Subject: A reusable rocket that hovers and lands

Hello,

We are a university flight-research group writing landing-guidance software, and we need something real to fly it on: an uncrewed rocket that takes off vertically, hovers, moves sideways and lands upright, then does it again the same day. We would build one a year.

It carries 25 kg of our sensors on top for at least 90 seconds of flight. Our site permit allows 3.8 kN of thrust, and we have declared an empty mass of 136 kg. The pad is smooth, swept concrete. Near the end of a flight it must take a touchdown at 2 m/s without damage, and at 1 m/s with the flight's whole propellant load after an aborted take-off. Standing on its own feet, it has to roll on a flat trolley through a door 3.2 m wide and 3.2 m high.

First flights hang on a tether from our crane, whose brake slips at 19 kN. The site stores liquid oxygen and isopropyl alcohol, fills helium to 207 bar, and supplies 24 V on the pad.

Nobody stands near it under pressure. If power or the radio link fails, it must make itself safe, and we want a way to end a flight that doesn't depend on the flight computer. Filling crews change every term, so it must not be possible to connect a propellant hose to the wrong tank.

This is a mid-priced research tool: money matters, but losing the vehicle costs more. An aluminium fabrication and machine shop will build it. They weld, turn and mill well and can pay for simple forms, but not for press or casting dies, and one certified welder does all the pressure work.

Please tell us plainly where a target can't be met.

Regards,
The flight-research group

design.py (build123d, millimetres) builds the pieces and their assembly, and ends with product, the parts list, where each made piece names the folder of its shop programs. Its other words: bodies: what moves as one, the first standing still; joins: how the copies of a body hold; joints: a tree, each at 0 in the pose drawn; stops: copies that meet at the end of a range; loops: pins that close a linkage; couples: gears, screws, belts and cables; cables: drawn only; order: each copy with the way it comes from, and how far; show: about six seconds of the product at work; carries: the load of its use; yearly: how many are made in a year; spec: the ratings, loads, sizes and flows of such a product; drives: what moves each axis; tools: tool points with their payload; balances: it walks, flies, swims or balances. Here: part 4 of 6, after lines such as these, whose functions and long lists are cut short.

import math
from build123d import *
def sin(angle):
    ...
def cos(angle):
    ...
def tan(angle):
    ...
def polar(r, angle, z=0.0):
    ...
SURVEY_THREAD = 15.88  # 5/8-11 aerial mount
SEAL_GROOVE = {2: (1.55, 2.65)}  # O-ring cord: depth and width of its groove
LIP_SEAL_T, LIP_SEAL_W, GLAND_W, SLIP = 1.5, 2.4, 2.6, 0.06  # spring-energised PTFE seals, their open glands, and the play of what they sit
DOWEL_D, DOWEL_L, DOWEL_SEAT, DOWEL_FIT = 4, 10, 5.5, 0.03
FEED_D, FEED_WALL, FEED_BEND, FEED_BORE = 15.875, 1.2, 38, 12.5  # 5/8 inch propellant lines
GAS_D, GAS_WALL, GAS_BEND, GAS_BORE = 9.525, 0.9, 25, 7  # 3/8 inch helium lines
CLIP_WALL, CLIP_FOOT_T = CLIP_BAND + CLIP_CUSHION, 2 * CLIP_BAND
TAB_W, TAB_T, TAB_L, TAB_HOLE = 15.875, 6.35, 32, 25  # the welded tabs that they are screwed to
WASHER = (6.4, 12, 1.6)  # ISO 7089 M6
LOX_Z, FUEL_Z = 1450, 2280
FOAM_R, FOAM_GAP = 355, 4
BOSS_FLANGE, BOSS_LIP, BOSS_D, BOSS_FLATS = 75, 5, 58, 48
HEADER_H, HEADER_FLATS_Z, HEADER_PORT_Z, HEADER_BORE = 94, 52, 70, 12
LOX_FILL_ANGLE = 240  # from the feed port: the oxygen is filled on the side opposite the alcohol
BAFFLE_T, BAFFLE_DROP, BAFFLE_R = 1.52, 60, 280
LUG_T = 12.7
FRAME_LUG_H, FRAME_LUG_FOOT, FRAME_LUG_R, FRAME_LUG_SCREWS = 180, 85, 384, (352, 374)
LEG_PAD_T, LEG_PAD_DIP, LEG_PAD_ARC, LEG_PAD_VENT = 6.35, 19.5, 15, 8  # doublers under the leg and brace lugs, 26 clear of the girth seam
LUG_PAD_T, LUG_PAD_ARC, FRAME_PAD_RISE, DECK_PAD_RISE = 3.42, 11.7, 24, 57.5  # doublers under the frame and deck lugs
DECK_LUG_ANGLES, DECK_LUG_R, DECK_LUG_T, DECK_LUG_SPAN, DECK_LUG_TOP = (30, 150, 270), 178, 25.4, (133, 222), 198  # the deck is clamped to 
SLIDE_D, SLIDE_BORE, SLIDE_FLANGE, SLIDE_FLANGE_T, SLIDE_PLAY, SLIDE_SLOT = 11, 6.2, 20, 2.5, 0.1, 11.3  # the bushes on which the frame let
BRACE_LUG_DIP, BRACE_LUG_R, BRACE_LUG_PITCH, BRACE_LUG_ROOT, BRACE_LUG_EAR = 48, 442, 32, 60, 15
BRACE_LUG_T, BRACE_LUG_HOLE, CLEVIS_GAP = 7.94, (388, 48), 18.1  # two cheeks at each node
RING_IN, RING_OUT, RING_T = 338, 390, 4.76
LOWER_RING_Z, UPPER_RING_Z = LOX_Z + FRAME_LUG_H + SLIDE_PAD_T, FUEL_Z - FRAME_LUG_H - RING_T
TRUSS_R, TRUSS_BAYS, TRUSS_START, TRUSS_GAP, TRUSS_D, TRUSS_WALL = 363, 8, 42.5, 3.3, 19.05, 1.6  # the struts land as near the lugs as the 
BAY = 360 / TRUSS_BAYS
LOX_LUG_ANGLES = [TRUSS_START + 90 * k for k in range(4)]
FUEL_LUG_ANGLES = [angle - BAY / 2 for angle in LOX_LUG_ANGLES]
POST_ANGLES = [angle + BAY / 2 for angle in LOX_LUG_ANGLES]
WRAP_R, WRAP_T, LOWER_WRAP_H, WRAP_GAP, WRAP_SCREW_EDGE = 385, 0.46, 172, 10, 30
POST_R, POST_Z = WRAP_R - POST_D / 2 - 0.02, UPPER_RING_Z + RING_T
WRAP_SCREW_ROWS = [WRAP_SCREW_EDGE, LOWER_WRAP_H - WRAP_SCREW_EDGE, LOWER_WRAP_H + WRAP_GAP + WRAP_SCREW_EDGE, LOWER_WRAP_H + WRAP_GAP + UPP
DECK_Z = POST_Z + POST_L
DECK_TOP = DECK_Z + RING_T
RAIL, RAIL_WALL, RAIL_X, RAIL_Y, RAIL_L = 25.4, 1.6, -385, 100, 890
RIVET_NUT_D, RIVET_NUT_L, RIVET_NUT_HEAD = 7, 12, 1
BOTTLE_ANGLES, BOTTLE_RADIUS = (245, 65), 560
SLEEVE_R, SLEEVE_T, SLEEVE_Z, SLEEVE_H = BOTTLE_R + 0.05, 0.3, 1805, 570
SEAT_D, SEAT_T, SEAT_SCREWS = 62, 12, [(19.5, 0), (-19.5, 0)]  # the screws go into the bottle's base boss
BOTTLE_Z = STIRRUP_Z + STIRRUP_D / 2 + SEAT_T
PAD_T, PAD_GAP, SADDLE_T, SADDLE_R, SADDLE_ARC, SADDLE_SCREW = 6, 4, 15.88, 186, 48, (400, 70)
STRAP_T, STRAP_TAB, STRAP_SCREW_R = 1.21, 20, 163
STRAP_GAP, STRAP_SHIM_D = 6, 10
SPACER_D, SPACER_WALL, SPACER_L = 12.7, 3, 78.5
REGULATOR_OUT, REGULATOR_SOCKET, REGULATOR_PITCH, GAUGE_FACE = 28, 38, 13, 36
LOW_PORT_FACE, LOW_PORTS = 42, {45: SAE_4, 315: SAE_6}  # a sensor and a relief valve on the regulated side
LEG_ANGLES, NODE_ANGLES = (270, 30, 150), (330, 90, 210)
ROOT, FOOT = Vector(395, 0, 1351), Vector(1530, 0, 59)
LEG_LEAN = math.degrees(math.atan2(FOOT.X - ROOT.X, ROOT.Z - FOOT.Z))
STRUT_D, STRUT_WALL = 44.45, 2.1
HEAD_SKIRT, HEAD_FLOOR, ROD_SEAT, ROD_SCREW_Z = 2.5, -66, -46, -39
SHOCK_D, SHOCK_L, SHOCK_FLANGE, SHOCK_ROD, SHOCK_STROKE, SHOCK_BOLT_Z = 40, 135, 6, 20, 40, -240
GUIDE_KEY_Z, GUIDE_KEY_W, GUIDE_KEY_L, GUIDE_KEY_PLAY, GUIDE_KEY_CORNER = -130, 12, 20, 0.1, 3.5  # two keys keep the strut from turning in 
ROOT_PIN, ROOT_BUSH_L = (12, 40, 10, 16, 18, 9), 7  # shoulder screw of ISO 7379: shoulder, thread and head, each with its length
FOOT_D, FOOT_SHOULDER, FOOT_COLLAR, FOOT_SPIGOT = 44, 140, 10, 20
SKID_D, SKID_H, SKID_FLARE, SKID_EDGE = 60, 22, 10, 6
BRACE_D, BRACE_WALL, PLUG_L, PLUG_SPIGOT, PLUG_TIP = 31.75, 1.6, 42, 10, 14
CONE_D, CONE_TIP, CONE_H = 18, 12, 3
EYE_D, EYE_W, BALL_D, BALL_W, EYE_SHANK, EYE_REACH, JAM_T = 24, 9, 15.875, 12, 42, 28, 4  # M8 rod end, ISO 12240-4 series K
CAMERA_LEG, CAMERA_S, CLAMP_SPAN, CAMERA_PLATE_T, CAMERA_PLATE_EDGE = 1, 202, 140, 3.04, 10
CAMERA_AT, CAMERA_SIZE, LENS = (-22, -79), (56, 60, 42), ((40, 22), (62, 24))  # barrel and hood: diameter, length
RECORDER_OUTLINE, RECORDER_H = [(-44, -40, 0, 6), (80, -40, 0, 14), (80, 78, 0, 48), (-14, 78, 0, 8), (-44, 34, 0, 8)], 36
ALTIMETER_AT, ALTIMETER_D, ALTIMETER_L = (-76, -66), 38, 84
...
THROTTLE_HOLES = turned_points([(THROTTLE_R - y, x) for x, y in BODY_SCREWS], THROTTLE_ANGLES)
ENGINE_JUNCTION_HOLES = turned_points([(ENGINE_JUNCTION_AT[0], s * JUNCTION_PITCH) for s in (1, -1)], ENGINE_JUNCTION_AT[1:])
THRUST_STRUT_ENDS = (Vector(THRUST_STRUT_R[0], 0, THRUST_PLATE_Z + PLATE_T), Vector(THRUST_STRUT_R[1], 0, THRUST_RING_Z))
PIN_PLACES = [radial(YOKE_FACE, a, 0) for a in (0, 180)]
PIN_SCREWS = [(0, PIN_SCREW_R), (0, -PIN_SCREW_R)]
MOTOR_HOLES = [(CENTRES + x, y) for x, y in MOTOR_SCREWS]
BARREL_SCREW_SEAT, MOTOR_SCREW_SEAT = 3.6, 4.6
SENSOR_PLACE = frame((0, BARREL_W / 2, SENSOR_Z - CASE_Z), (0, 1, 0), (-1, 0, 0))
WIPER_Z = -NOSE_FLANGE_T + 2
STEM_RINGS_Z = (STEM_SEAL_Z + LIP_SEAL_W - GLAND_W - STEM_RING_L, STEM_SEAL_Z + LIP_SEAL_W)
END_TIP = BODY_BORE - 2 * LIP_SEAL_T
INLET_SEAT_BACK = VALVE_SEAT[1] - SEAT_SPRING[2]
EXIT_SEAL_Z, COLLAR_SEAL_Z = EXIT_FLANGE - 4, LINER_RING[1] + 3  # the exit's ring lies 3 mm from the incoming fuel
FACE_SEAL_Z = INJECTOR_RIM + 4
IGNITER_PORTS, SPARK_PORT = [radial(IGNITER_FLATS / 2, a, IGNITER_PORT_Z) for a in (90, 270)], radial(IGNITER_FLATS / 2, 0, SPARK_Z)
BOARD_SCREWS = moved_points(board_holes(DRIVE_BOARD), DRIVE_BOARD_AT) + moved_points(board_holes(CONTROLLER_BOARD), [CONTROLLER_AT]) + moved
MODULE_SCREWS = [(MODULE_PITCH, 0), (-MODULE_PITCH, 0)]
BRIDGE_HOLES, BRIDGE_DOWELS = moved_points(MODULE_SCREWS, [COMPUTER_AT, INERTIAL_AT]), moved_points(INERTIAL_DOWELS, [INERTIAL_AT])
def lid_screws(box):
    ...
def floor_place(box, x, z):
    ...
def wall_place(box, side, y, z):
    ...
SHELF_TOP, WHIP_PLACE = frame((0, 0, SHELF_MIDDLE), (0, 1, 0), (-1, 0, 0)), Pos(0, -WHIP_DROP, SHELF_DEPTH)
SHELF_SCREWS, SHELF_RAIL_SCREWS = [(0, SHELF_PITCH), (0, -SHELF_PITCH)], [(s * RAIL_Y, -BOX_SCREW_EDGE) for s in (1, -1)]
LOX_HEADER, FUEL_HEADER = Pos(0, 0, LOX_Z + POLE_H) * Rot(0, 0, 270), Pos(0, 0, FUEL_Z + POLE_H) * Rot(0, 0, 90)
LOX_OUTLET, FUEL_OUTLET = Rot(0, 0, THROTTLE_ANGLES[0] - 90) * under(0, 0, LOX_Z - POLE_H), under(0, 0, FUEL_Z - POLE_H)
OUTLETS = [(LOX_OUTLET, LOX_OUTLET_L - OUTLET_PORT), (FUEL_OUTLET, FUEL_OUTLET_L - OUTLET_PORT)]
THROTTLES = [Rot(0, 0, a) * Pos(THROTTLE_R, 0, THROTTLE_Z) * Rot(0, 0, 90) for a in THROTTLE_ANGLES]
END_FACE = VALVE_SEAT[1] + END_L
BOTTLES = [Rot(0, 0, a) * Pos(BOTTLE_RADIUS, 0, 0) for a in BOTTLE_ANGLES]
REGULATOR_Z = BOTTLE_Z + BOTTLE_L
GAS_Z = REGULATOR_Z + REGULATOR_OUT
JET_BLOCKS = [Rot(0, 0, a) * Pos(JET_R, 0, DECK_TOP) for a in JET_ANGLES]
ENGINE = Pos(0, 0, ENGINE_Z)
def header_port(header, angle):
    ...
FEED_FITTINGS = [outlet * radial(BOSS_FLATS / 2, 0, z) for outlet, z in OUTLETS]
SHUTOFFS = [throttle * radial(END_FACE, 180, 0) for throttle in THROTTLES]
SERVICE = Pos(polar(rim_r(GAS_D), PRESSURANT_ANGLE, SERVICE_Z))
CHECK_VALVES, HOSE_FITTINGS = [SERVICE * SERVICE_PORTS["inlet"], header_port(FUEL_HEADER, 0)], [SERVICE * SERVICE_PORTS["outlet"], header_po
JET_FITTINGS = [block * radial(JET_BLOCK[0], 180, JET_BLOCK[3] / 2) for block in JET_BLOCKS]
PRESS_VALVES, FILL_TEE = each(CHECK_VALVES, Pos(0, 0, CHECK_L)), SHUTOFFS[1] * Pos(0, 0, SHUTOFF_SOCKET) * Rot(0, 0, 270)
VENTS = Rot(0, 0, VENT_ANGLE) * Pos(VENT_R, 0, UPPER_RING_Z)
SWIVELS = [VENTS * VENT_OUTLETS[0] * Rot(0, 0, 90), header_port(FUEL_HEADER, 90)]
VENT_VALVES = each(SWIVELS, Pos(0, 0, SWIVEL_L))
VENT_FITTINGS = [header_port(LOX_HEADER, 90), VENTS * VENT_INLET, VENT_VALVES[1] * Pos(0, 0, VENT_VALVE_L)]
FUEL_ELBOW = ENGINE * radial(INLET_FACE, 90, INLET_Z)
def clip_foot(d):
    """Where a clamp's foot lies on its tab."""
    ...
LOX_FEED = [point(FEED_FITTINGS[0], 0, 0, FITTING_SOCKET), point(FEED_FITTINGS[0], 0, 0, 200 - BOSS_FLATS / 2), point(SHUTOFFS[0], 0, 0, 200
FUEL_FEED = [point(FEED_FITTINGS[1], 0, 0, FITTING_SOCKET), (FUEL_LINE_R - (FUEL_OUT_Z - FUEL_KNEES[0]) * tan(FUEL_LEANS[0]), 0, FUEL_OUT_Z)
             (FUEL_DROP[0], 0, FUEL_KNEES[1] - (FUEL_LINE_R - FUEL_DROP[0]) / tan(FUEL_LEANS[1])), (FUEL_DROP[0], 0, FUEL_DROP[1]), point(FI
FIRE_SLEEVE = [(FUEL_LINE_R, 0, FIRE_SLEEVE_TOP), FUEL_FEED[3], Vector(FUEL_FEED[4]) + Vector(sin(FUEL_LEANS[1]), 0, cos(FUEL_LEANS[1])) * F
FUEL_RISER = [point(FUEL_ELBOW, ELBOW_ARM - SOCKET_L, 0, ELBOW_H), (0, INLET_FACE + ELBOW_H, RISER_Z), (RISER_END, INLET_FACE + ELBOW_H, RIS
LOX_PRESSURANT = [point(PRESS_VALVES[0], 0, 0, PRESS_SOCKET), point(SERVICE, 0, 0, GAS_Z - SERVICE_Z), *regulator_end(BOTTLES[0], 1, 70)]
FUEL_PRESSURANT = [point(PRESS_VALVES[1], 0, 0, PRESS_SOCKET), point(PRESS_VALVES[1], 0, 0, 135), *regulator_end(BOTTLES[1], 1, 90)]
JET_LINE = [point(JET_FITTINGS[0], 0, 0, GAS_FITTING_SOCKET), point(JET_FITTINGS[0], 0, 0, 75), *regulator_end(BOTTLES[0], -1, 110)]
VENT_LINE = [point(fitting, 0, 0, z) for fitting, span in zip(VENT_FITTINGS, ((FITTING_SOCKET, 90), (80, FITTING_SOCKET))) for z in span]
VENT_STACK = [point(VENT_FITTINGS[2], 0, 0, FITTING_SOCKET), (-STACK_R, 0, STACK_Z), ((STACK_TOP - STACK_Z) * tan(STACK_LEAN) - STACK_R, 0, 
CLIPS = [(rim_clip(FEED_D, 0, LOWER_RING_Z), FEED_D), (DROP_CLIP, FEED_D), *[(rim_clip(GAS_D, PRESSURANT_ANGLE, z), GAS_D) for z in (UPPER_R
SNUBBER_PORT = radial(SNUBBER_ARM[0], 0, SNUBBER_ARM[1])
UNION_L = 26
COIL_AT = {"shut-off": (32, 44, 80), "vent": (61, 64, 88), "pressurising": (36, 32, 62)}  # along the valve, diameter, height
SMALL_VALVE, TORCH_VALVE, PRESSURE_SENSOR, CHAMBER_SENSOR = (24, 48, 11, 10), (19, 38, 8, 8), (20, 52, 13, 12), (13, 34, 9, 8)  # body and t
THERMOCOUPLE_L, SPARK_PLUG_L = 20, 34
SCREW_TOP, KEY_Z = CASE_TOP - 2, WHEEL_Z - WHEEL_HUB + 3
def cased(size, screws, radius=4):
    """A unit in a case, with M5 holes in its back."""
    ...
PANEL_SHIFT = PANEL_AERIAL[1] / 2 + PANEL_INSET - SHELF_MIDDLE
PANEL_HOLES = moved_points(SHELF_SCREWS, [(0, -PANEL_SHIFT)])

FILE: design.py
def fins(place, count, length):
    with Locations(place), GridLocations(0, FIN_PITCH, 1, count):
        Box(length, FIN_T, FIN_H, align=UP)


def near_side(size, y=0, z=0):
    """On the flank of a unit that stands on a shelf."""
    return radial(size[0] / 2, 180, size[2] / 2) * Pos(z, y)


TELEMETRY_SOCKET, RECEIVER_SOCKETS = near_side(TELEMETRY_SIZE, 38, -14), [near_side(RECEIVER_SIZE, y, z) for y, z in ((42, -14), (-40, 12))]


def make_telemetry_radio():
    with BuildPart() as radio:
        add(cased(TELEMETRY_SIZE, SHELF_SCREWS))
        fins(near_side(TELEMETRY_SIZE, -14, -2), 7, TELEMETRY_SIZE[2] - 12)
        stack(("round", SOCKET_D, 0, SOCKET_H), at=TELEMETRY_SOCKET)
    return radio.part


def make_satellite_receiver():
    with BuildPart() as receiver:
        add(cased(RECEIVER_SIZE, SHELF_SCREWS))
        fins(near_side(RECEIVER_SIZE, 0, -2), 4, RECEIVER_SIZE[2] - 12)
        for socket in RECEIVER_SOCKETS:
            stack(("round", SOCKET_D, 0, SOCKET_H), at=socket)
    return receiver.part


def make_camera():
    (barrel, barrel_l), (hood, hood_l) = LENS
    mouth = CAMERA_SIZE[2] + barrel_l + hood_l
    with BuildPart() as camera:
        add(cased(CAMERA_SIZE, CAMERA_SCREWS, 8))
        stack(("round", barrel, CAMERA_SIZE[2], mouth - hood_l))
        revolve(outline([(0, mouth - hood_l), (barrel / 2 + 3, mouth - hood_l), (hood / 2, mouth), (hood / 2 - 2, mouth), (barrel / 2, mouth - hood_l + 3), (0, mouth - hood_l + 3)]), Axis.Z)
    return camera.part


RECORDER_SOCKETS = [Pos(x, y, RECORDER_H) for x, y in ((-26, -20), (-2, -20))]
RECORDER_INLET = frame((6, RECORDER_OUTLINE[2][1], RECORDER_H / 2), (0, 1, 0))


def make_video_recorder():
    with BuildPart() as recorder:
        extrude(outline(RECORDER_OUTLINE, Plane.XY), RECORDER_H, dir=(0, 0, 1))
        fillet(recorder.faces().sort_by(Axis.Z)[-1].edges(), 4)
        fins(Pos(32, 26, RECORDER_H), 6, 56)
        for socket in (*RECORDER_SOCKETS, RECORDER_INLET):
            stack(("round", SOCKET_D, 0, SOCKET_H), at=socket)
        drilled(from_below(CLAMP_HOLES[:2], 0), 5, 12)
    return recorder.part


ALTIMETER_TOP = radial(ALTIMETER_L / 2, 90, ALTIMETER_FOOT[2])


def make_laser_altimeter():
    """A barrel on a foot; it looks down, along -y."""
    r, top, axis = ALTIMETER_D / 2, ALTIMETER_L / 2, ALTIMETER_FOOT[2]
    with BuildPart() as altimeter:
        add(cased(ALTIMETER_FOOT, ALTIMETER_SCREWS))
        revolve(outline([(0, top), (r, top, 0, 8), (r, -top), (r - 3, -top), (r - 3, 6 - top), (0, 6 - top)], Plane.XY.offset(axis)), Axis((0, 0, axis), (0, 1, 0)))
        drilled(from_below(ALTIMETER_SCREWS, 0), 5, 12)
    return altimeter.part


def make_panel_aerial():
    with BuildPart() as aerial:
        add(cased(PANEL_AERIAL, PANEL_HOLES, 12))
        stack(("round", 10, -14, 0), at=Pos(0, -PANEL_SHIFT))
    return aerial.part


def make_whip_aerial():
    with BuildPart() as aerial:
        stack(("round", 10, -14, 0), ("hex", 16, 0, 8), ("round", 13, 8, 40), ("round", 9, 40, 135))
    return aerial.part


def make_satellite_aerial():
    with BuildPart() as aerial:
        revolve(outline([(0, 0), (16, 0), (22, 12), (AERIAL_D / 2, 12), (AERIAL_D / 2, 20), (30, AERIAL_H + 6, 0, 40), (0, AERIAL_H + 6)]), Axis.Z)
        drilled([under(0, 0, 0)], SURVEY_THREAD, MAST_STUD + 2)
    return aerial.part


def make_stop_button():
    with BuildPart() as button:
        stack(("round", 16, -28, 0), ("round", 24, 0, 8), ("round", 14, 8, 14), ("round", 32, 14, 24))
    return button.part


def make_key_switch():
    with BuildPart() as switch:
        stack(("round", 16, -28, 0), ("round", 22, 0, 9))
        with Locations((0, 0, 9)):
            Box(18, 3, 20, align=UP)
    return switch.part


def make_charge_socket():
    with BuildPart() as socket:
        stack(("round", 16, -28, 0), ("round", 22, 0, 4), ("round", 19, 4, 14))
    return socket.part


# ---------------------------------------------------------------- Where each copy stands
def spun(angles, *places):
    return [Rot(0, 0, a) * place for a in angles for place in places]


def meridian(z, thickness, flip=1):
    """A plate drawn in radius and height, standing in a plane through the axis."""
    return Pos(0, flip * thickness / 2, z) * Rot(90 * flip, 0, 0)


def eye_place(ball, other):
    """A rod end round its ball, with its shank toward the other ball."""
    away = (ball.position - other.position).normalized()
    return frame(ball.position, away, ball.z_axis.direction.cross(away))


def seal_place(z, cord):
    return Pos(0, 0, z + SEAL_GROOVE[cord][1] / 2)


def on_rails(z):
    return frame((RAIL_X - RAIL - RIVET_NUT_HEAD, 0, z), (-1, 0, 0), (0, -1, 0))


STRUT_WAY = ((-sin(LEG_LEAN), 0, cos(LEG_LEAN)), (cos(LEG_LEAN), 0, sin(LEG_LEAN)))
HEADS, FEET = spun(LEG_ANGLES, frame(ROOT, *STRUT_WAY)), spun(LEG_ANGLES, frame(FOOT, *STRUT_WAY))
SKIDS = spun(LEG_ANGLES, under(FOOT.X + FOOT.Z * tan(LEG_LEAN), 0, SKID_H))
LEG_BALLS = spun(LEG_ANGLES, *[ball for ends in BRACE_ENDS for ball in ends])
LEG_EYES = [eye_place(ball, LEG_BALLS[k ^ 1]) for k, ball in enumerate(LEG_BALLS)]
ACTUATORS = spun(ACTUATOR_ANGLES, Pos(LEVER, 0, GIMBAL_Z + ACTUATOR_L))
ACTUATOR_EYES = each(ACTUATORS, Location(), under(0, 0, -ACTUATOR_L))
CLEVISES = each(ACTUATORS, under(0, 0, 0), Pos(0, 0, -ACTUATOR_L))
YOKES = [Rot(0, 0, 90) * under(0, 0, GIMBAL_Z), Pos(0, 0, GIMBAL_Z)]
SADDLES = each(BOTTLES, Pos(0, 0, LOWER_RING_Z - SADDLE_T), Pos(0, 0, DECK_Z - SPACER_L - SADDLE_T))
HANGERS = [Rot(0, 0, angle) * place for angle, place in zip(BATTERY_ANGLES, (Pos(HANGER_R, 0, UPPER_RING_Z), under(HANGER_R, 0, RAIL_Z)))]
AVIONICS, RADIOS, SHELVES = on_rails(AVIONICS_BOX[4]), on_rails(RADIO_BOX[4]), [on_rails(z) for z in SHELVES_Z]
SHELF_TOPS = each(SHELVES, SHELF_TOP)
BOXES = [(AVIONICS, AVIONICS_BOX), (RADIOS, RADIO_BOX)]
IGNITER = ENGINE * Pos(0, 0, ENGINE_H)
TEES = each(THROTTLES, radial(END_FACE, 0, 0))
CAMERA_CLAMPS = [HEADS[CAMERA_LEG] * Pos(0, 0, -CAMERA_S - run - CLAMP_T / 2) for run in (0, CLAMP_SPAN)]
CAMERA_PLATE = frame(point(CAMERA_CLAMPS[0], 0, -CLAMP_H, CLAMP_T / 2), polar(1, LEG_ANGLES[CAMERA_LEG] - 90), polar(1, LEG_ANGLES[CAMERA_LEG]))
SWITCH_PLACES = [AVIONICS * wall_place(AVIONICS_BOX, -1, y, SWITCH_Z) for y in SWITCHES.values()]
BRIDGE = AVIONICS * Pos(0, BRIDGE_Y, BOX_T)
TORCH_PORTS, SNUBBER = each([IGNITER], *IGNITER_PORTS), IGNITER * Pos(0, 0, IGNITER_H)
COOLER, GUIDE_KEYS = header_port(LOX_HEADER, 270), each(HEADS, *[radial(STRUT_D / 2, a, GUIDE_KEY_Z) for a in (0, 180)])
WHIP = SHELVES[1] * WHIP_PLACE
TANK_CENTRES = (LOX_Z, FUEL_Z)
BONNET_TOP = BODY_ABOVE + BONNET_H

AT = {
    "Tank shell": [place for z in TANK_CENTRES for place in (Pos(0, 0, z), under(0, 0, z))],
    "LOX header": [LOX_HEADER],
    "Tank header": [FUEL_HEADER],
    "LOX outlet": [LOX_OUTLET],
    "Fuel outlet": [FUEL_OUTLET],
    "Slosh baffle": [Pos(0, 0, z - BAFFLE_DROP) for z in TANK_CENTRES],
    "Outlet vane": [place for z in TANK_CENTRES for place in spun(LEG_ANGLES, meridian(z, BAFFLE_T))],
    "Frame lug": spun(LOX_LUG_ANGLES, meridian(LOX_Z, LUG_T)) + spun(FUEL_LUG_ANGLES, meridian(FUEL_Z, LUG_T, -1)),
    "Leg pad": spun(LEG_ANGLES, Pos(0, 0, LOX_Z) * Rot(0, LEG_PAD_DIP - 90, 0)) + spun(NODE_ANGLES, Pos(0, 0, LOX_Z) * Rot(0, BRACE_LUG_DIP - 90, 0)),
    "Lug pad": spun(LOX_LUG_ANGLES, Pos(0, 0, LOX_Z) * Rot(0, -FRAME_PAD_RISE - 90, 0)) + spun(FUEL_LUG_ANGLES, Pos(0, 0, FUEL_Z) * Rot(0, FRAME_PAD_RISE - 90, 0))
    + spun(DECK_LUG_ANGLES, Pos(0, 0, FUEL_Z) * Rot(0, -DECK_PAD_RISE - 90, 0)),
    "Deck lug": spun(DECK_LUG_ANGLES, meridian(FUEL_Z, DECK_LUG_T)),
    "Leg lug": spun(LEG_ANGLES, meridian(LOX_Z, LUG_T)),
    "Root bush": spun(LEG_ANGLES, *[frame(ROOT + Vector(0, s * LUG_T / 2, 0), (0, s, 0)) for s in (1, -1)]),
    "Brace lug": spun(NODE_ANGLES, BRACE_LUG * Pos(0, 0, CLEVIS_GAP / 2), BRACE_LUG * under(0, 0, -CLEVIS_GAP / 2)),
    "Thrust lug": spun(NODE_ANGLES, meridian(LOX_Z, LUG_T)),
    "Upper insulation": spun([a + 45 for a in LOX_LUG_ANGLES], Pos(0, 0, LOX_Z)),
    "Lower insulation": spun(LEG_ANGLES, Pos(0, 0, LOX_Z)),
    "Check valve": CHECK_VALVES,
    "Pressurising valve": PRESS_VALVES,
    "Service stand": [SERVICE * frame((0, SERVICE_BLOCK[1] / 2 + STAND_T, 0), (0, -1, 0), (1, 0, 0))],
    "Service block": [SERVICE],
    "Service screw": each([SERVICE], *SERVICE_SCREW_PLACES),
    "Gauge": [SERVICE * SERVICE_PORTS["gauge"] * Rot(0, 0, 90)],
    "Hand valve": [SERVICE * SERVICE_PORTS["vent"] * Rot(0, 0, 90)],
    "Vent fitting": VENT_FITTINGS,
    "Vent line": [Pos(VENT_LINE[0])],
    "Vent stack": [Pos(VENT_STACK[0])],
    "Vent block": [VENTS],
    "Vent block screw": at_height(VENT_HOLES, POST_Z),
    "Port plug": [LOX_HEADER * Pos(0, 0, HEADER_H), VENTS * VENT_FOOT, SERVICE * SERVICE_PORTS["plug"]],
    "Swivel": SWIVELS,
    "Vent valve": VENT_VALVES,
    "Relief valve": [VENTS * VENT_OUTLETS[1], header_port(FUEL_HEADER, 270), *each(BOTTLES, radial(LOW_PORT_FACE, 315, GAS_Z))],
    "Cooling element": [COOLER],
    "Tank sensor": [COOLER * Pos(0, 0, COOLER_L), header_port(FUEL_HEADER, 180)],
    "Burst disc": [VENTS * VENT_OUTLETS[2], FUEL_HEADER * Pos(0, 0, HEADER_H)],
    "Feed fitting": FEED_FITTINGS,
    "Fill tee": [FILL_TEE],
    "LOX fill valve": [LOX_OUTLET * radial(BOSS_FLATS / 2, LOX_FILL_ANGLE, OUTLETS[0][1])],
    "Fill valve": [FILL_TEE * radial(FILL_BRANCH[0], 0, FILL_BRANCH[1])],
    "Lower ring": [Pos(0, 0, LOWER_RING_Z)],
    "Upper ring": [Pos(0, 0, UPPER_RING_Z)],
    "Truss strut": spun([TRUSS_START + k * BAY for k in range(TRUSS_BAYS)], *[along(*[Vector(p.X, s * p.Y, p.Z) for p in TRUSS_ENDS]) for s in (1, -1)]),
    "Box rail": [Pos(RAIL_X - RAIL / 2, s * RAIL_Y, RAIL_Z) for s in (1, -1)],
    "Rivet nut": [Pos(RAIL_X - RAIL / 2, s * RAIL_Y, RAIL_Z) * radial(RAIL / 2, 180, z) for s in (1, -1) for z in RAIL_HOLES],
    "Stirrup": spun(BOTTLE_ANGLES, Pos(STIRRUP_PATH[0])),
    "Bottle seat": each(BOTTLES, Pos(0, 0, BOTTLE_Z - SEAT_T)),
    "Seat screw": each(BOTTLES, *from_below(SEAT_SCREWS, BOTTLE_Z - SEAT_T)),
    "Slide pad": spun(LOX_LUG_ANGLES, Pos(sum(FRAME_LUG_SCREWS) / 2, 0, LOX_Z + FRAME_LUG_H)),
    "Slide bush": at_height(LOX_LUG_HOLES, LOX_Z + FRAME_LUG_H),
    "Lug washer": from_below(FUEL_LUG_HOLES, UPPER_RING_Z),
    "Lug screw": at_height(LOX_LUG_HOLES, LOX_Z + FRAME_LUG_H + SLIDE_L + SLIDE_FLANGE_T) + from_below(FUEL_LUG_HOLES, UPPER_RING_Z - WASHER[2]),
    "Cage post": spun(POST_ANGLES, Pos(POST_R, 0, POST_Z)),
    "Post screw": from_below(POST_HOLES, UPPER_RING_Z) + at_height(POST_HOLES, DECK_TOP),
    "Lifting eye": spun(DECK_LUG_ANGLES, Pos(DECK_LUG_R, 0, DECK_TOP)),  # for the crane and the tether, whose catch is 19 kN at most: any two bear that, with a factor of 4 to breaking
    "Lower wrap": [Rot(0, 0, POST_ANGLES[0] + 45) * Pos(0, 0, POST_Z)],
    "Upper wrap": [Rot(0, 0, POST_ANGLES[0] + 45) * Pos(0, 0, POST_Z + LOWER_WRAP_H + WRAP_GAP)],
    "Wrap screw": [radial(WRAP_R + WRAP_T, a, POST_Z + z) for a in POST_ANGLES for z in WRAP_SCREW_ROWS],
    "Deck": [Pos(0, 0, DECK_Z)],
    "Aerial mast": at_height(MAST_HOLES, DECK_TOP),
    "Mast screw": from_below(MAST_HOLES, DECK_Z),
    "Satellite aerial": at_height(MAST_HOLES, DECK_TOP + MAST_L),
    "Jet block": JET_BLOCKS,
    "Jet block screw": at_height(JET_HOLES, DECK_TOP + JET_BLOCK[3]),
    "Roll jet": each(JET_BLOCKS, *[radial(JET_BLOCK[2] / 2, a, JET_BLOCK[3] / 2) for a in (90, 270)]),
    "Gas fitting": JET_FITTINGS + HOSE_FITTINGS,
    "Deck junction": spun(DECK_JUNCTION_AT[1:], Pos(DECK_JUNCTION_AT[0], 0, DECK_TOP)),
    "Deck junction screw": from_below(DECK_JUNCTION_HOLES, DECK_Z),
    "Saddle": SADDLES,
    "Saddle pad": SADDLES,
    "Saddle screw": at_height(SADDLE_HOLES, RAIL_Z),
    "Spacer": at_height(SADDLE_HOLES, DECK_Z - SPACER_L) + at_height(ENGINE_POSTS, LEVER_Z - SPACER_L),
    "Spacer screw": at_height(SADDLE_HOLES, DECK_TOP) + at_height(ENGINE_POSTS, LEVER_Z + PLATE_T),
    "Helium bottle": each(BOTTLES, Pos(0, 0, BOTTLE_Z)),
    "Bottle sleeve": [BOTTLES[0] * Pos(0, 0, SLEEVE_Z) * Rot(0, 0, 180)],
    "Regulator": each(BOTTLES, Pos(0, 0, REGULATOR_Z)),
    "Bottle sensor": each(BOTTLES, radial(GAUGE_FACE, 90, GAS_Z)),
    "Line sensor": each(BOTTLES, radial(LOW_PORT_FACE, 45, GAS_Z)),
    "Bottle strap": SADDLES,
    "Strap shim": each(SADDLES, *strap_screw_places()),
    "Strap screw": each(SADDLES, *strap_screw_places(STRAP_GAP + STRAP_T)),
    "LOX pressurant line": [Pos(LOX_PRESSURANT[0])],
    "Fuel pressurant line": [Pos(FUEL_PRESSURANT[0])],
    "Jet line": spun((0, 180), Pos(JET_LINE[0])),
    "LOX feed line": [Pos(LOX_FEED[0])],
    "Fuel feed line": [Pos(FUEL_FEED[0])],
    "Fire sleeve": [Pos(FIRE_SLEEVE[0])],
    **dict.fromkeys(("Feed line clip", "Feed line cushion"), [place for place, d in CLIPS if d == FEED_D]),
    **dict.fromkeys(("Gas line clip", "Gas line cushion"), [place for place, d in CLIPS if d == GAS_D]),

    "Clip tab": [place * clip_foot(d) * Pos(0, TAB_T / 2, -TAB_HOLE) for place, d in CLIPS],
    "Clip screw": [place * clip_foot(d) * radial(CLIP_FOOT_T, 270, 0) for place, d in CLIPS],
    "Main strut": each(FEET, Pos(0, 0, FOOT_SHOULDER)),
    "Strut head": HEADS,
    "Shock body": HEADS,
    "Shock rod": HEADS,
    "Rod screw": each(HEADS, Pos(0, 0, ROD_SCREW_Z)),
    "Guide key": GUIDE_KEYS,
    "Key screw": each(GUIDE_KEYS, Pos(0, 0, GUIDE_KEY_H)),
    "Foot": FEET,
    "Skid": SKIDS,
    "Pad screw": SKIDS,
    "Socket bolt": each(HEADS, radial(STRUT_D / 2, 0, SHOCK_BOLT_Z)),
    "Socket nut": each(HEADS, radial(STRUT_D / 2, 180, SHOCK_BOLT_Z)),
    "Root bolt": each(HEADS, radial(-ROOT_PIN[1] / 2, 270, 0)),
    "Root nut": each(HEADS, radial(ROOT_PIN[1] / 2, 90, 0)),
    "Brace": each(LEG_EYES[::2], under(0, 0, -EYE_REACH - PLUG_L)),
    "Brace plug": each(LEG_EYES, Pos(0, 0, -EYE_REACH)),
    "Rod end": LEG_EYES + ACTUATOR_EYES,
    "Rod end ball": LEG_BALLS + each(ACTUATOR_EYES, Rot(90, 0, 0)),
    "Jam nut": each(LEG_EYES + ACTUATOR_EYES, Pos(0, 0, -EYE_REACH)),
    "Cone spacer": each(LEG_BALLS, under(0, 0, BALL_W / 2 + CONE_H)) + each(CLEVISES, *[frame((0, s * (BALL_W / 2 + CONE_H), 0), (0, -s, 0)) for s in (1, -1)])
    + each(LEG_BALLS, Pos(0, 0, -BALL_W / 2 - CONE_H)),
    "Node bolt": each(LEG_BALLS[1::2], under(0, 0, -CLEVIS_GAP / 2 - BRACE_LUG_T)),
    "Node nut": each(LEG_BALLS[1::2], Pos(0, 0, CLEVIS_GAP / 2 + BRACE_LUG_T)),
    "Foot bolt": each(FEET, radial(FOOT_W / 2, 270, 0)),
    "Foot nut": each(FEET, radial(FOOT_W / 2, 90, 0)),
    "Camera clamp": CAMERA_CLAMPS,
    "Clamp screw": each(CAMERA_CLAMPS, CLAMP_SCREW_PLACE),
    "Camera plate": [CAMERA_PLATE],
    "Camera": [CAMERA_PLATE * Pos(*CAMERA_AT, CAMERA_PLATE_T)],
    "Video recorder": [CAMERA_PLATE * Pos(0, 0, CAMERA_PLATE_T)],
    "Laser altimeter": [CAMERA_PLATE * Pos(*ALTIMETER_AT, CAMERA_PLATE_T)],
    "Camera screw": each([CAMERA_PLATE], *from_below(CAMERA_HOLES, 0)),  # set with medium thread lock
    "Plate screw": each(CAMERA_CLAMPS, *CLAMP_FOOT_PLACES),
    "Plate nut": each([CAMERA_PLATE], *at_height(CLAMP_HOLES[2:], CAMERA_PLATE_T)),
    "Thrust ring": [Pos(0, 0, THRUST_RING_Z)],
    "Thrust strut": spun(NODE_ANGLES, along(*THRUST_STRUT_ENDS)),
    "Thrust plate": [Pos(0, 0, THRUST_PLATE_Z)],
    "Thrust screw": from_below(THRUST_HOLES, THRUST_RING_Z),
    "Ignition box": spun(ENGINE_JUNCTION_AT[1:], Pos(ENGINE_JUNCTION_AT[0], 0, THRUST_PLATE_Z + PLATE_T)),
    "Shelf screw": from_below(THROTTLE_HOLES + ENGINE_JUNCTION_HOLES, THRUST_PLATE_Z),
    "Yoke": YOKES,
    "Yoke screw": each(YOKES, *at_height(YOKE_SCREWS, YOKE_BASE - YOKE_H)),
    "Gimbal ring": [Pos(0, 0, GIMBAL_Z)],
    "Gimbal bush": [radial(GIMBAL_W / 2, 90 * k, GIMBAL_Z) for k in range(4)],
    "Gimbal pin": each(YOKES, *PIN_PLACES),
    "Pin screw": each(each(YOKES, *PIN_PLACES), *at_height(PIN_SCREWS, PIN_FLANGE_T)),
    "Lever plate": [Pos(0, 0, LEVER_Z)],
    "Clevis": CLEVISES,
    "Clevis screw": each(CLEVISES, *[under(s * CLEVIS_PITCH, 0, -YOKE_H - PLATE_T) for s in (1, -1)]),
    "Clevis bolt": each(CLEVISES, radial(CLEVIS_W / 2, 90, 0)),
    "Clevis nut": each(CLEVISES, radial(CLEVIS_W / 2, 270, 0)),
    "Gear case": each(ACTUATORS, Pos(0, 0, CASE_Z)),
    "Gear lid": each(ACTUATORS, Pos(0, 0, CASE_TOP)),
    "Gear lid screw": each(ACTUATORS, *at_height(LID_SCREWS, CASE_TOP + LID_T)),
    "Actuator barrel": each(ACTUATORS, Pos(0, 0, CASE_Z)),
    "Barrel screw": each(ACTUATORS, *at_height(BARREL_SCREWS, CASE_Z + BARREL_SCREW_SEAT)),
    "Servo motor": each(ACTUATORS, Pos(CENTRES, 0, CASE_Z)),
    "Servo rotor": each(ACTUATORS, Pos(CENTRES, 0, CASE_Z)),
    "Motor screw": each(ACTUATORS, *at_height(MOTOR_HOLES, CASE_Z + MOTOR_SCREW_SEAT)),
    "Pinion": each(ACTUATORS, Pos(CENTRES, 0, CASE_Z + PINION_Z) * Rot(0, 0, PINION_TURN)),
    "Set screw": each(ACTUATORS, radial(CENTRES + MOTOR_FLAT + SET_SCREW_L, 0, CASE_Z + SET_SCREW_Z)),
    "Gear wheel": each(ACTUATORS, Pos(0, 0, WHEEL_Z)),
    "Key": each(ACTUATORS, Pos(BEARING_BORE / 2 - 1.2 + KEY / 2, 0, KEY_Z)),
    "Wheel nut": each(ACTUATORS, Pos(0, 0, WHEEL_Z + WHEEL_W)),
    "Bearing outer ring": each(ACTUATORS, Pos(0, 0, BEARING_Z), Pos(0, 0, BEARING_Z + BEARING_W)),
    "Bearing inner ring": each(ACTUATORS, Pos(0, 0, BEARING_Z), Pos(0, 0, BEARING_Z + BEARING_W)),
    "Bearing shim": each(ACTUATORS, Pos(0, 0, CASE_Z + BEARING_PROUD)),
    "Buffer": each(ACTUATORS, Pos(0, 0, RAM_TOP + NUT_L + STROKE), Pos(0, 0, CASE_Z - BARREL_L + NOSE_L)),
    "Ball screw": ACTUATORS,
    "Ball nut": each(ACTUATORS, Pos(0, 0, RAM_TOP)),
    "Ram": each(ACTUATORS, Pos(0, 0, RAM_TOP)),
    "Guide screw": each(ACTUATORS, radial(RAM_HEAD_D / 2, 90, GUIDE_Z)),
    "Magnet": each(ACTUATORS, radial(RAM_HEAD_D / 2 + 0.45 * 4, 90, GUIDE_Z)),  # in the guide screw's socket
    "Ram bush": each(ACTUATORS, Pos(0, 0, CASE_Z - BARREL_L)),
    "Bush screw": each(ACTUATORS, *from_below(BARREL_SCREWS, CASE_Z - BARREL_L - NOSE_FLANGE_T)),
    "Wiper": each(ACTUATORS, Pos(0, 0, CASE_Z - BARREL_L) * seal_place(WIPER_Z, 2)),
    "Stroke sensor": each(ACTUATORS, Pos(0, 0, CASE_Z) * SENSOR_PLACE),  # it covers the slot, and reads the magnet
    "Sensor screw": each(each(ACTUATORS, Pos(0, 0, CASE_Z) * SENSOR_PLACE), *at_height(SENSOR_HOLES, SENSOR_SIZE[2])),
    "Throttle body": THROTTLES,
    "Throttle ball": each(THROTTLES, radial(0, 270, 0)),
    "Throttle seat": each(THROTTLES, radial(0, 0, 0)),
    "Inlet seat": each(THROTTLES, radial(0, 180, 0)),
    "Seat spring": each(THROTTLES, radial(INLET_SEAT_BACK, 180, 0)),
    "Throttle end": each(THROTTLES, radial(VALVE_SEAT[1], 180, 0), radial(VALVE_SEAT[1], 0, 0)),
    "End seal": each(THROTTLES, *[radial(VALVE_SEAT[1] + GLAND_W - LIP_SEAL_W, a, 0) for a in (180, 0)]),
    "Throttle stem": THROTTLES,
    "Stem seal": each(THROTTLES, Pos(0, 0, STEM_SEAL_Z)),
    "Guide ring": each(THROTTLES, *[Pos(0, 0, z) for z in STEM_RINGS_Z]),
    "Thrust washer": each(THROTTLES, Pos(0, 0, BODY_ABOVE + STEM_FLOAT + STEM_COLLAR_T)),
    "Dowel": each(THROTTLES, *at_height(BONNET_DOWELS, BODY_ABOVE - DOWEL_SEAT)) + each([BRIDGE], *at_height(BRIDGE_DOWELS, BRIDGE_T - DOWEL_SEAT)),
    "Stop pin": each(THROTTLES, Pos(0, STOP_R, BODY_ABOVE - STOP_SEAT)),
    "Bonnet": each(THROTTLES, Pos(0, 0, BODY_ABOVE)),
    "Bonnet screw": each(THROTTLES, *at_height(BONNET_SCREWS, BODY_ABOVE + BONNET_BASE)),
    "Gearmotor": each(THROTTLES, Pos(0, 0, BONNET_TOP)),
    "Gearmotor output": each(THROTTLES, Pos(0, 0, BONNET_TOP)),
    "Gearhead screw": each(THROTTLES, *from_below(GEARHEAD_SCREWS, BONNET_TOP - BONNET_FLANGE)),
    "Shut-off valve": SHUTOFFS,
    "Hose tee": TEES,
    "Purge valve": each(TEES, radial(TEE_BRANCH[0], 0, TEE_BRANCH[1])),
    "Nozzle liner": [ENGINE],
    "Chamber liner": [ENGINE],
    "Throat filler": spun((270, 90), ENGINE),
    "Thermocouple": [ENGINE * radial(PROBE_FACE, 0, INLET_Z)],
    "Jacket": [ENGINE],
    "Collar": [ENGINE],
    "Injector": [ENGINE],
    "LOX dome": [ENGINE],
    "Tie screw": each([ENGINE], *at_height(TIE_SCREWS, INJECTOR_TOP + DOME_FLANGE)),
    "Exit seal": [ENGINE * seal_place(EXIT_SEAL_Z, 2)],
    "Bore seal": [ENGINE * Pos(0, 0, COLLAR_TOP - GLAND_W)],
    "Collar seal": [ENGINE * seal_place(COLLAR_SEAL_Z, 2)],
    "Face seal": [ENGINE * seal_place(FACE_SEAL_Z, 2)],
    "Dome seal": [ENGINE * Pos(0, 0, INJECTOR_TOP - GLAND_W)],
    "Igniter": [IGNITER],
    "Igniter screw": each([IGNITER], *at_height(IGNITER_SCREWS, IGNITER_FLANGE)),
    "Shoulder seal": [IGNITER * Pos(0, 0, -GLAND_W)],
    "Igniter seal": [ENGINE * under(0, 0, INJECTOR_FLOOR - GLAND_W + LIP_SEAL_W)],
    "Spark plug": [IGNITER * SPARK_PORT],
    "Oxygen orifice": TORCH_PORTS[:1],
    "Torch orifice": TORCH_PORTS[1:],  # it meters the fuel
    "Igniter valve": each(TORCH_PORTS, Pos(0, 0, ORIFICE_L)),
    "Sensor snubber": [SNUBBER],
    "Chamber sensor": [SNUBBER * SNUBBER_PORT],
    "Elbow": [IGNITER * Pos(-LOX_INLET_R, 0, 0) * Rot(0, 0, 180), FUEL_ELBOW],
    "Fuel riser": [Pos(FUEL_RISER[0])],
    "Hose union": [frame(FUEL_RISER[-1], (1, 0, 0))],
    "Battery hanger": HANGERS,
    "Hanger screw": each(HANGERS, *from_below(HANGER_SCREWS, -HANGER_T)),
    "Battery": each(HANGERS, frame((0, 0, -BATTERY_DROP), (-1, 0, 0), (0, -1, 0))),
    "Battery screw": each(HANGERS, *[frame((HANGER_T, y, z - BATTERY_DROP), (1, 0, 0)) for y, z in BATTERY_SCREWS]),
    "Avionics box": [AVIONICS],
    "Avionics lid": [AVIONICS],
    "Radio box": [RADIOS],
    "Radio lid": [RADIOS],
    "Box screw": [place * Pos(x, y, BOX_T) for place, box in BOXES for x, y in box_screws(box)] + each(SHELVES, *at_height(SHELF_RAIL_SCREWS, SHELF_T)),
    "Radio shelf": SHELVES,
    "Clinch nut": [place * under(x, y, box[2] - BOX_T) for place, box in BOXES for x, y in lid_screws(box)],
    "Lid screw": [place * Pos(x, y, box[2] + BOX_T) for place, box in BOXES for x, y in lid_screws(box)],
    "Stand-off": each([AVIONICS], *at_height(BOARD_SCREWS, 0)),
    "Drive board": each([AVIONICS], *at_height(DRIVE_BOARD_AT, STANDOFF_H)),
    "Controller board": [AVIONICS * Pos(*CONTROLLER_AT, STANDOFF_H)],
    "Power board": [AVIONICS * Pos(*POWER_BOARD_AT, STANDOFF_H)],
    "Board screw": each([AVIONICS], *at_height(BOARD_SCREWS, STANDOFF_H + BOARD_T)),
    "Sensor bridge": [BRIDGE],
    "Bridge screw": each([BRIDGE], *at_height(BRIDGE_SCREWS, BRIDGE_T)),
    "Unit screw": each([BRIDGE], *from_below(BRIDGE_HOLES, 0)),
    "Flight computer": [BRIDGE * Pos(*COMPUTER_AT, BRIDGE_T)],
    "Inertial unit": [BRIDGE * Pos(*INERTIAL_AT, BRIDGE_T)],
    "Satellite receiver": SHELF_TOPS[1:2],
    "Telemetry radio": SHELF_TOPS[:1],
    "Termination receiver": [RADIOS * Pos(0, 0, BOX_T)],
    "Module screw": each([RADIOS], *from_below(MODULE_SCREWS, 0)) + each(SHELF_TOPS[:2], *from_below(SHELF_SCREWS, -SHELF_T)),
    "Grommet": each([AVIONICS], *from_below(BACK_GROMMETS, 0), *[floor_place(AVIONICS_BOX, x, z) for x, z in FLOOR_GROMMETS], wall_place(AVIONICS_BOX, -1, *SIDE_GROMMET)) + [RADIOS * wall_place(RADIO_BOX, -1, *RADIO_GROMMET)],
    **{name: [place] for name, place in zip(SWITCHES, SWITCH_PLACES)},
    "Switch nut": each(SWITCH_PLACES, under(0, 0, -BOX_T)),
    "Whip aerial": [WHIP],
    "Whip nut": [WHIP * under(0, 0, -SHELF_T)],
    "Panel aerial": [SHELF_TOPS[2] * Pos(0, PANEL_SHIFT, 0)],
    "Panel screw": each(SHELF_TOPS[2:], *from_below(SHELF_SCREWS, -SHELF_T)),
}

SCREWS = {
    "Lug screw": (6, 20), "Post screw": (6, 16), "Mast screw": (6, 16), "Jet block screw": (4, 30), "Deck junction screw": (5, 14), "Saddle screw": (6, 20), "Spacer screw": (6, 100),
    "Strap screw": (5, 20), "Socket bolt": (8, 55), "Clip screw": (5, 8), "Clamp screw": (5, 45), "Plate screw": (5, 20), "Service screw": (5, 30), "Thrust screw": (6, 20),
    "Shelf screw": (5, 16), "Yoke screw": (6, 20), "Pin screw": (4, 12), "Clevis screw": (5, 20), "Clevis bolt": (8, 45), "Gear lid screw": (3, 12), "Barrel screw": (4, 12), "Motor screw": (3, 10),
    "Guide screw": (4, 5), "Bush screw": (4, 14), "Sensor screw": (3, 12), "Bonnet screw": (4, 16), "Gearhead screw": (4, 12), "Tie screw": (6, 130), "Hanger screw": (5, 10), "Box screw": (5, 16), "Board screw": (3, 6),
    "Vent block screw": (5, 16), "Seat screw": (5, 20), "Rod screw": (6, 16), "Igniter screw": (4, 16), "Bridge screw": (5, 20),
}
BUTTON_SCREWS = {"Wrap screw": (4, 8), "Battery screw": (5, 12), "Lid screw": (4, 8), "Module screw": (5, 10), "Panel screw": (5, 10), "Unit screw": (5, 16), "Key screw": (6, 16), "Camera screw": (5, 12)}
BOLTS, BOLT_THREAD = {"Node bolt": 55, "Foot bolt": 90}, 22
LOCK_NUTS = {"Socket nut": (8, 6.8, 2.4), "Foot nut": (8, 6.8, 2.4), "Plate nut": (5, 4.7, 1.5)}
METAL_NUTS = {"Root nut": (ROOT_PIN[2], 7, 3), "Node nut": (8, 5.5, 2.5), "Clevis nut": (8, 5.5, 2.5)}  # ISO 7042, where the LOX tank's cold reaches
O_RINGS = {"Wiper": (19, 2), "Exit seal": (99, 2), "Collar seal": (107, 2), "Face seal": (87, 2)}
LIP_SEALS = {"End seal": END_TIP, "Stem seal": STEM_D, "Dome seal": LOX_CAVITY, "Igniter seal": IGNITER_NOSE, "Shoulder seal": IGNITER_PILOT, "Bore seal": JACKET_BORE}  # all that oxygen wets or chills


# ---------------------------------------------------------------- Hoses and cables
def xyz(v):
    return [round(c, 4) for c in v]


def cable(d, finish, *corners, end="frame", carried=1):
    """It follows its corners in curves as wide as they allow; the last corners move with the body at its end."""
    points = [Vector(p) for p in corners]
    ways = [(b - a).normalized() for a, b in zip(points, points[1:])]
    turns = [0] + [tan(a.get_angle(b) / 2) + 1e-6 for a, b in zip(ways, ways[1:])] + [0]
    radii = [(b - a).length / (s + t) for a, b, s, t in zip(points, points[1:], turns, turns[1:])]
    through = [(0, points[0], ways[0])]
    for k in range(1, len(ways)):
        run = turns[k] * min(radii[k - 1], radii[k], 400)
        for spot, way in ((points[k] - ways[k - 1] * run, ways[k - 1]), (points[k] + ways[k] * run, ways[k])):
            if (spot - through[-1][1]).length > d and (spot - points[-1]).length > d:
                through.append((k, spot, way))
    through.append((len(ways), points[-1], ways[-1]))
    return {"d": d, "finish": finish, "through": [[end if k > len(ways) - carried else "frame", xyz(spot), xyz(way)] for k, spot, way in through]}


def out_of(place, length, x=0, y=0, z=0):
    """Two corners that leave a face along its z."""
    return [point(place, x, y, z), point(place, x, y, z + length)]


def into(*where):
    return out_of(*where)[::-1]


def inside(*points, box=AVIONICS):
    return [point(box, *p) for p in points]


def plug(board, at, rise):
    return out_of(board, rise, *at, BOARD_T)


def over_foam(lift, *spots):
    """Corners round the LOX tank, by bearing and by dip under its girth."""
    return [polar((FOAM_R + lift) * cos(dip), angle, LOX_Z - (FOAM_R + lift) * sin(dip)) for angle, dip in spots]


def round_axis(r, z, *angles):
    return [polar(r, angle, z) for angle in angles]


def through_back(k, dx, dy, rise):
    """Out of the avionics box into the room between the tanks."""
    x, y = BACK_GROMMETS[k]
    return inside((x + dx, y + dy, rise), (x + dx, y + dy, -95))


SLEEVE, BRAID, JACKETED = "#c8502e rubber", "stainless steel", "black rubber"  # fire sleeve, wire braid, plain jacket
DRIVE_AT, CONTROLLER, POWER = AT["Drive board"], AT["Controller board"][0], AT["Power board"][0]
COMPUTER, IGNITION, JUNCTION = AT["Flight computer"][0], AT["Ignition box"][0], AT["Deck junction"][0]
COMPUTER_TOP, IGNITION_SIDE = MODULE_SIZE["computer"][2], IGNITION * radial(JUNCTION_SIZE[0] / 2, 0, JUNCTION_SIZE[2] / 2)
SHUTOFF_COILS = each(SHUTOFFS, radial(0, 0, COIL_AT["shut-off"][0]))
IGNITER_TAPS = each(SHUTOFFS, radial(28, 270, COIL_AT["shut-off"][0]))
PURGE_NIPPLES = each(AT["Regulator"], radial(44, 270, REGULATOR_OUT))
PURGE_TIP, TORCH_TIP = SMALL_VALVE[1] + SMALL_VALVE[3], TORCH_VALVE[1] + TORCH_VALVE[3]


def body_side(place, d, z, angle):
    return place * radial(d / 2, angle, z)


HOSES = [
    cable(24, SLEEVE, *out_of(TEES[0], 190, 0, 0, TEE_L), (-340, 0, 600), *into(AT["Elbow"][0] * radial(ELBOW_ARM, 0, ELBOW_H), 70), end="engine", carried=2),
    cable(24, SLEEVE, *out_of(TEES[1], 80, 0, 0, TEE_L), (235, 330, 770), (270, 170, 700), *into(AT["Hose union"][0], 85, 0, 0, UNION_L), end="engine", carried=1),
    cable(10, SLEEVE, *out_of(IGNITER_TAPS[0], 50), (-60, 240, 590), *into(AT["Igniter valve"][0], 70, 0, 0, TORCH_TIP), end="engine", carried=2),
    cable(10, SLEEVE, *out_of(IGNITER_TAPS[1], 58), (185, -110, 735), (185, -165, 625), *into(AT["Igniter valve"][1], 80, 0, 0, TORCH_TIP), end="engine", carried=2),
    # The helium's last stretch into the LOX tank is a hose, which lets the cold tank shrink
    cable(GAS_D, BRAID, *out_of(HOSE_FITTINGS[0], 115, 0, 0, GAS_FITTING_SOCKET + GAS_SOCKET_L), (85, -410, 1680), (185, -385, 1800), (140, -325, 1895), (70, -200, 1880), *into(HOSE_FITTINGS[1], 90, 0, 0, GAS_FITTING_SOCKET + GAS_SOCKET_L)),
    # Each bottle purges the propellant that it pressurises, so the oxygen's and the fuel's helium never meet
    cable(10, BRAID, *out_of(PURGE_NIPPLES[0], 90), *round_axis(404, DECK_Z - 25, 212, 190, 168, 146), *round_axis(402, DECK_Z - 40, 121), *round_axis(400, LOX_Z, 121), *over_foam(20, (121, 25), (128, 50)),
          *into(AT["Purge valve"][0], 100, 0, 0, PURGE_TIP)),
    cable(10, BRAID, *out_of(PURGE_NIPPLES[1], 90), *round_axis(404, DECK_Z - 25, 32, 10, 348, 326), *round_axis(402, DECK_Z - 40, 301), *round_axis(400, LOX_Z, 301), *over_foam(20, (301, 25), (301, 50)), (135, -150, 1040), (125, -20, 985),
          *into(AT["Purge valve"][1], 55, 0, 0, PURGE_TIP)),
]


def down_from_drive(k, name):
    """From a drive's plug through the floor of its box and round the LOX tank."""
    x, z = FLOOR_GROMMETS[k]
    x += -4 if name == "motor" else 6
    angle = 180 + math.degrees(x / RING_OUT)
    floor = -AVIONICS_BOX[1] / 2
    return [*plug(DRIVE_AT[k], DRIVE_PLUGS[name], z - STANDOFF_H - BOARD_T), *inside((x, floor + 8, z), (x, floor - 50, z)), *over_foam(30, (angle, -5), (angle, 20), (angle, 42))]


GEARMOTORS, SERVOS, STROKE_SENSORS = AT["Gearmotor"], AT["Servo motor"], AT["Stroke sensor"]
SENSOR_ENDS = each(STROKE_SENSORS, radial(SENSOR_SIZE[1] / 2, 270, SENSOR_SIZE[2] / 2))
MOTOR_CABLES = [
    cable(8, JACKETED, *down_from_drive(0, "motor"), (-210, 120, 1070), *into(body_side(GEARMOTORS[0], MOTOR_D - 4, GEARMOTOR_L - 8, 315), 55)),
    cable(4, JACKETED, *down_from_drive(0, "sensor"), (-230, 80, 1030), *into(body_side(GEARMOTORS[0], GEARHEAD_D, 25, 315), 75)),
    cable(8, SLEEVE, *down_from_drive(1, "motor"), (-272, 10, 1000), (-265, -5, 759), *into(SERVOS[0] * under(0, 0, -MOTOR_L), 95), end="pitch actuator"),
    cable(4, JACKETED, *down_from_drive(1, "sensor"), (-255, -30, 1000), (-225, -65, 780), *into(SENSOR_ENDS[0], 40), end="pitch actuator"),
    cable(8, SLEEVE, *down_from_drive(2, "motor"), *round_axis(222, 1072, 195, 235), (-90, -235, 980), (-90, -235, 740), *into(SERVOS[1] * under(0, 0, -MOTOR_L), 95), end="yaw actuator"),
    cable(4, JACKETED, *down_from_drive(2, "sensor"), *round_axis(232, 1082, 200, 240, 275), (75, -215, 990), (75, -215, 770), *into(SENSOR_ENDS[1], 40), end="yaw actuator"),
    cable(8, JACKETED, *down_from_drive(3, "motor"), *round_axis(212, 1088, 200, 240, 280, 320), (205, -90, 1075), *into(body_side(GEARMOTORS[1], MOTOR_D - 4, GEARMOTOR_L - 8, 200), 50)),
    cable(4, JACKETED, *down_from_drive(3, "sensor"), *round_axis(205, 1100, 203, 240, 280, 320), (228, -75, 1085), (245, -90, 1000), *into(body_side(GEARMOTORS[1], GEARHEAD_D, 45, 260), 60)),
]

JUNCTION_TOP = JUNCTION_SIZE[2]

ENGINE_CABLES = [
    cable(10, SLEEVE, *plug(CONTROLLER, CONTROLLER_PLUGS["engine"], 65), *through_back(0, -6, 0, 77), polar(250, 160, 1790), *round_axis(272, 1750, 115, 65), polar(300, 22, 1725), polar(410, 6, 1715), polar(407, 6, 1500),
          *over_foam(22, (6, 28), (8, 52)), *round_axis(200, 1092, 20, 45), *into(IGNITION, 170, 10, 0, JUNCTION_TOP)),
    cable(4, JACKETED, *out_of(IGNITION, 115, -10, 24, JUNCTION_TOP), *into(SHUTOFF_COILS[0], 45, 0, 0, COIL_AT["shut-off"][2])),
    cable(4, JACKETED, *out_of(IGNITION, 100, -10, -24, JUNCTION_TOP), (115, -45, 945), *into(SHUTOFF_COILS[1], 35, 0, 0, COIL_AT["shut-off"][2])),
    cable(4, JACKETED, *out_of(IGNITION, 45, -10, 8, JUNCTION_TOP), (-20, 115, 885), *into(body_side(AT["Purge valve"][0], SMALL_VALVE[0], 35, 90), 45)),
    cable(4, JACKETED, *out_of(IGNITION, 49, 10, -24, JUNCTION_TOP), *into(body_side(AT["Purge valve"][1], SMALL_VALVE[0], 35, 90), 22)),
    cable(4, SLEEVE, *out_of(IGNITION_SIDE, 45, 0, -24), (50, 200, 600), *into(body_side(AT["Igniter valve"][0], TORCH_VALVE[0], 30, 90), 30), end="engine", carried=2),
    cable(6, SLEEVE, *out_of(IGNITION_SIDE, 55, 0, -12), (135, 180, 680), *into(AT["Spark plug"][0], 80, 0, 0, SPARK_PLUG_L), end="engine", carried=2),
    cable(4, SLEEVE, *out_of(IGNITION_SIDE, 45, 0, 0), (150, 160, 720), *into(AT["Chamber sensor"][0], 55, 0, 0, CHAMBER_SENSOR[1] + CHAMBER_SENSOR[3]), end="engine", carried=2),
    cable(4, SLEEVE, *out_of(IGNITION_SIDE, 35, 0, 12), (175, 120, 740), (175, -30, 640), *into(body_side(AT["Igniter valve"][1], TORCH_VALVE[0], 30, 270), 65), end="engine", carried=2),
    cable(3, BRAID, *out_of(IGNITION_SIDE, 25, 0, 24), (110, 130, 740), (165, 40, 640), (100, 25, 590), *[point(ENGINE, 75, 10, z) for z in (230, 90)], *into(AT["Thermocouple"][0], 16, 0, 0, THERMOCOUPLE_L), end="engine", carried=4),
]

VENT_COILS = each(AT["Vent valve"], radial(0, 0, COIL_AT["vent"][0]))
PRESS_COILS = each(PRESS_VALVES, radial(COIL_AT["pressurising"][2], 0, COIL_AT["pressurising"][0]))
JET_COILS = [body_side(jet, 24, 32, 0) for jet in AT["Roll jet"]]
SENSOR_TIP = PRESSURE_SENSOR[1] + PRESSURE_SENSOR[3]
RECORDER, CAMERA_BODY = AT["Video recorder"][0], f"leg {CAMERA_LEG + 1}"
TANK_CABLES = [
    cable(8, JACKETED, *plug(CONTROLLER, CONTROLLER_PLUGS["deck"], 60), *through_back(0, 6, 0, 72), polar(310, 176, UPPER_RING_Z), polar(365, 178, FUEL_Z), *round_axis(290, DECK_Z - 70, 190, 235), polar(275, 285, DECK_Z - 40),
          *into(JUNCTION * radial(JUNCTION_SIZE[0] / 2, 0, JUNCTION_TOP / 2), 85)),
    cable(4, JACKETED, *plug(CONTROLLER, CONTROLLER_PLUGS["vent"], 35), *through_back(1, -6, -3, 47), *round_axis(205, 1925, 205), *round_axis(205, 1950, 282), polar(430, 292, 1950), *into(body_side(VENT_COILS[0], COIL_AT["vent"][1], 60, 270), 70)),
    cable(4, JACKETED, *plug(CONTROLLER, CONTROLLER_PLUGS["press"], 45), *through_back(1, -6, 4, 57), *round_axis(215, 1945, 207), polar(215, 280, 1915), polar(400, 288, 1915), *into(PRESS_COILS[0], 60)),
    cable(4, JACKETED, *out_of(JUNCTION, 120, 12, -8, JUNCTION_TOP), *into(PRESS_COILS[1], 40)),
    cable(4, JACKETED, *out_of(JUNCTION, 40, 12, 8, JUNCTION_TOP), (20, -400, GAS_Z), *into(AT["Bottle sensor"][0], 60, 0, 0, SENSOR_TIP)),
    cable(4, JACKETED, *out_of(JUNCTION, 36, 0, 0, JUNCTION_TOP), (120, 20, DECK_TOP + 45), (-20, 330, DECK_TOP + 30), *into(AT["Bottle sensor"][1], 60, 0, 0, SENSOR_TIP)),
    cable(4, JACKETED, *out_of(JUNCTION, 80, 0, -16, JUNCTION_TOP), (40, -400, GAS_Z + 45), *into(body_side(AT["Line sensor"][0], PRESSURE_SENSOR[2], SENSOR_TIP - 6, 0), 35)),
    cable(4, JACKETED, *out_of(JUNCTION, 80, 0, 16, JUNCTION_TOP), (115, 20, GAS_Z + 50), (60, 420, GAS_Z + 45), *into(body_side(AT["Line sensor"][1], PRESSURE_SENSOR[2], SENSOR_TIP - 6, 0), 35)),
    cable(4, JACKETED, *plug(CONTROLLER, CONTROLLER_PLUGS["tank"], 25), *through_back(1, 2, -7, 37), (-260, -10, 1900), *into(AT["Tank sensor"][0], 45, 0, 0, SENSOR_TIP)),
    cable(4, JACKETED, *out_of(JUNCTION, 105, 12, -24, JUNCTION_TOP), *into(body_side(VENT_COILS[1], COIL_AT["vent"][1], 60, 90), 70)),
    cable(4, JACKETED, *out_of(JUNCTION, 46, -12, -24, JUNCTION_TOP), *into(AT["Tank sensor"][1], 20, 0, 0, SENSOR_TIP)),
    cable(4, JACKETED, *out_of(JUNCTION, 25, -12, -8, JUNCTION_TOP), (-100, -90, DECK_TOP + 30), *into(JET_COILS[0], 28)),
    cable(4, JACKETED, *out_of(JUNCTION, 20, -12, 8, JUNCTION_TOP), (-70, -60, DECK_TOP + 20), (-70, 165, DECK_TOP + 25), *into(JET_COILS[1], 28)),
    cable(4, JACKETED, *out_of(JUNCTION, 45, -12, 24, JUNCTION_TOP), *into(JET_COILS[2], 40)),
    cable(4, JACKETED, *out_of(JUNCTION, 30, 12, 24, JUNCTION_TOP), *into(JET_COILS[3], 35)),
    cable(5, JACKETED, *out_of(COMPUTER, 30, 30, -30, COMPUTER_TOP), *through_back(1, 3, 5, 76), (-290, 15, 1965), (-235, 70, 1965), *round_axis(215, 1850, 125, 85), polar(250, 45, 1810), *round_axis(408, 1730, 18), *over_foam(47, (18, -5)), *into(RECORDER * RECORDER_INLET, 50, 0, 0, SOCKET_H), end=CAMERA_BODY, carried=2),
    cable(4, JACKETED, *out_of(RECORDER * RECORDER_SOCKETS[0], 18, 0, 0, SOCKET_H), point(RECORDER, -70, 15, 60), *into(AT["Laser altimeter"][0] * ALTIMETER_TOP, 40), end=CAMERA_BODY, carried=5),
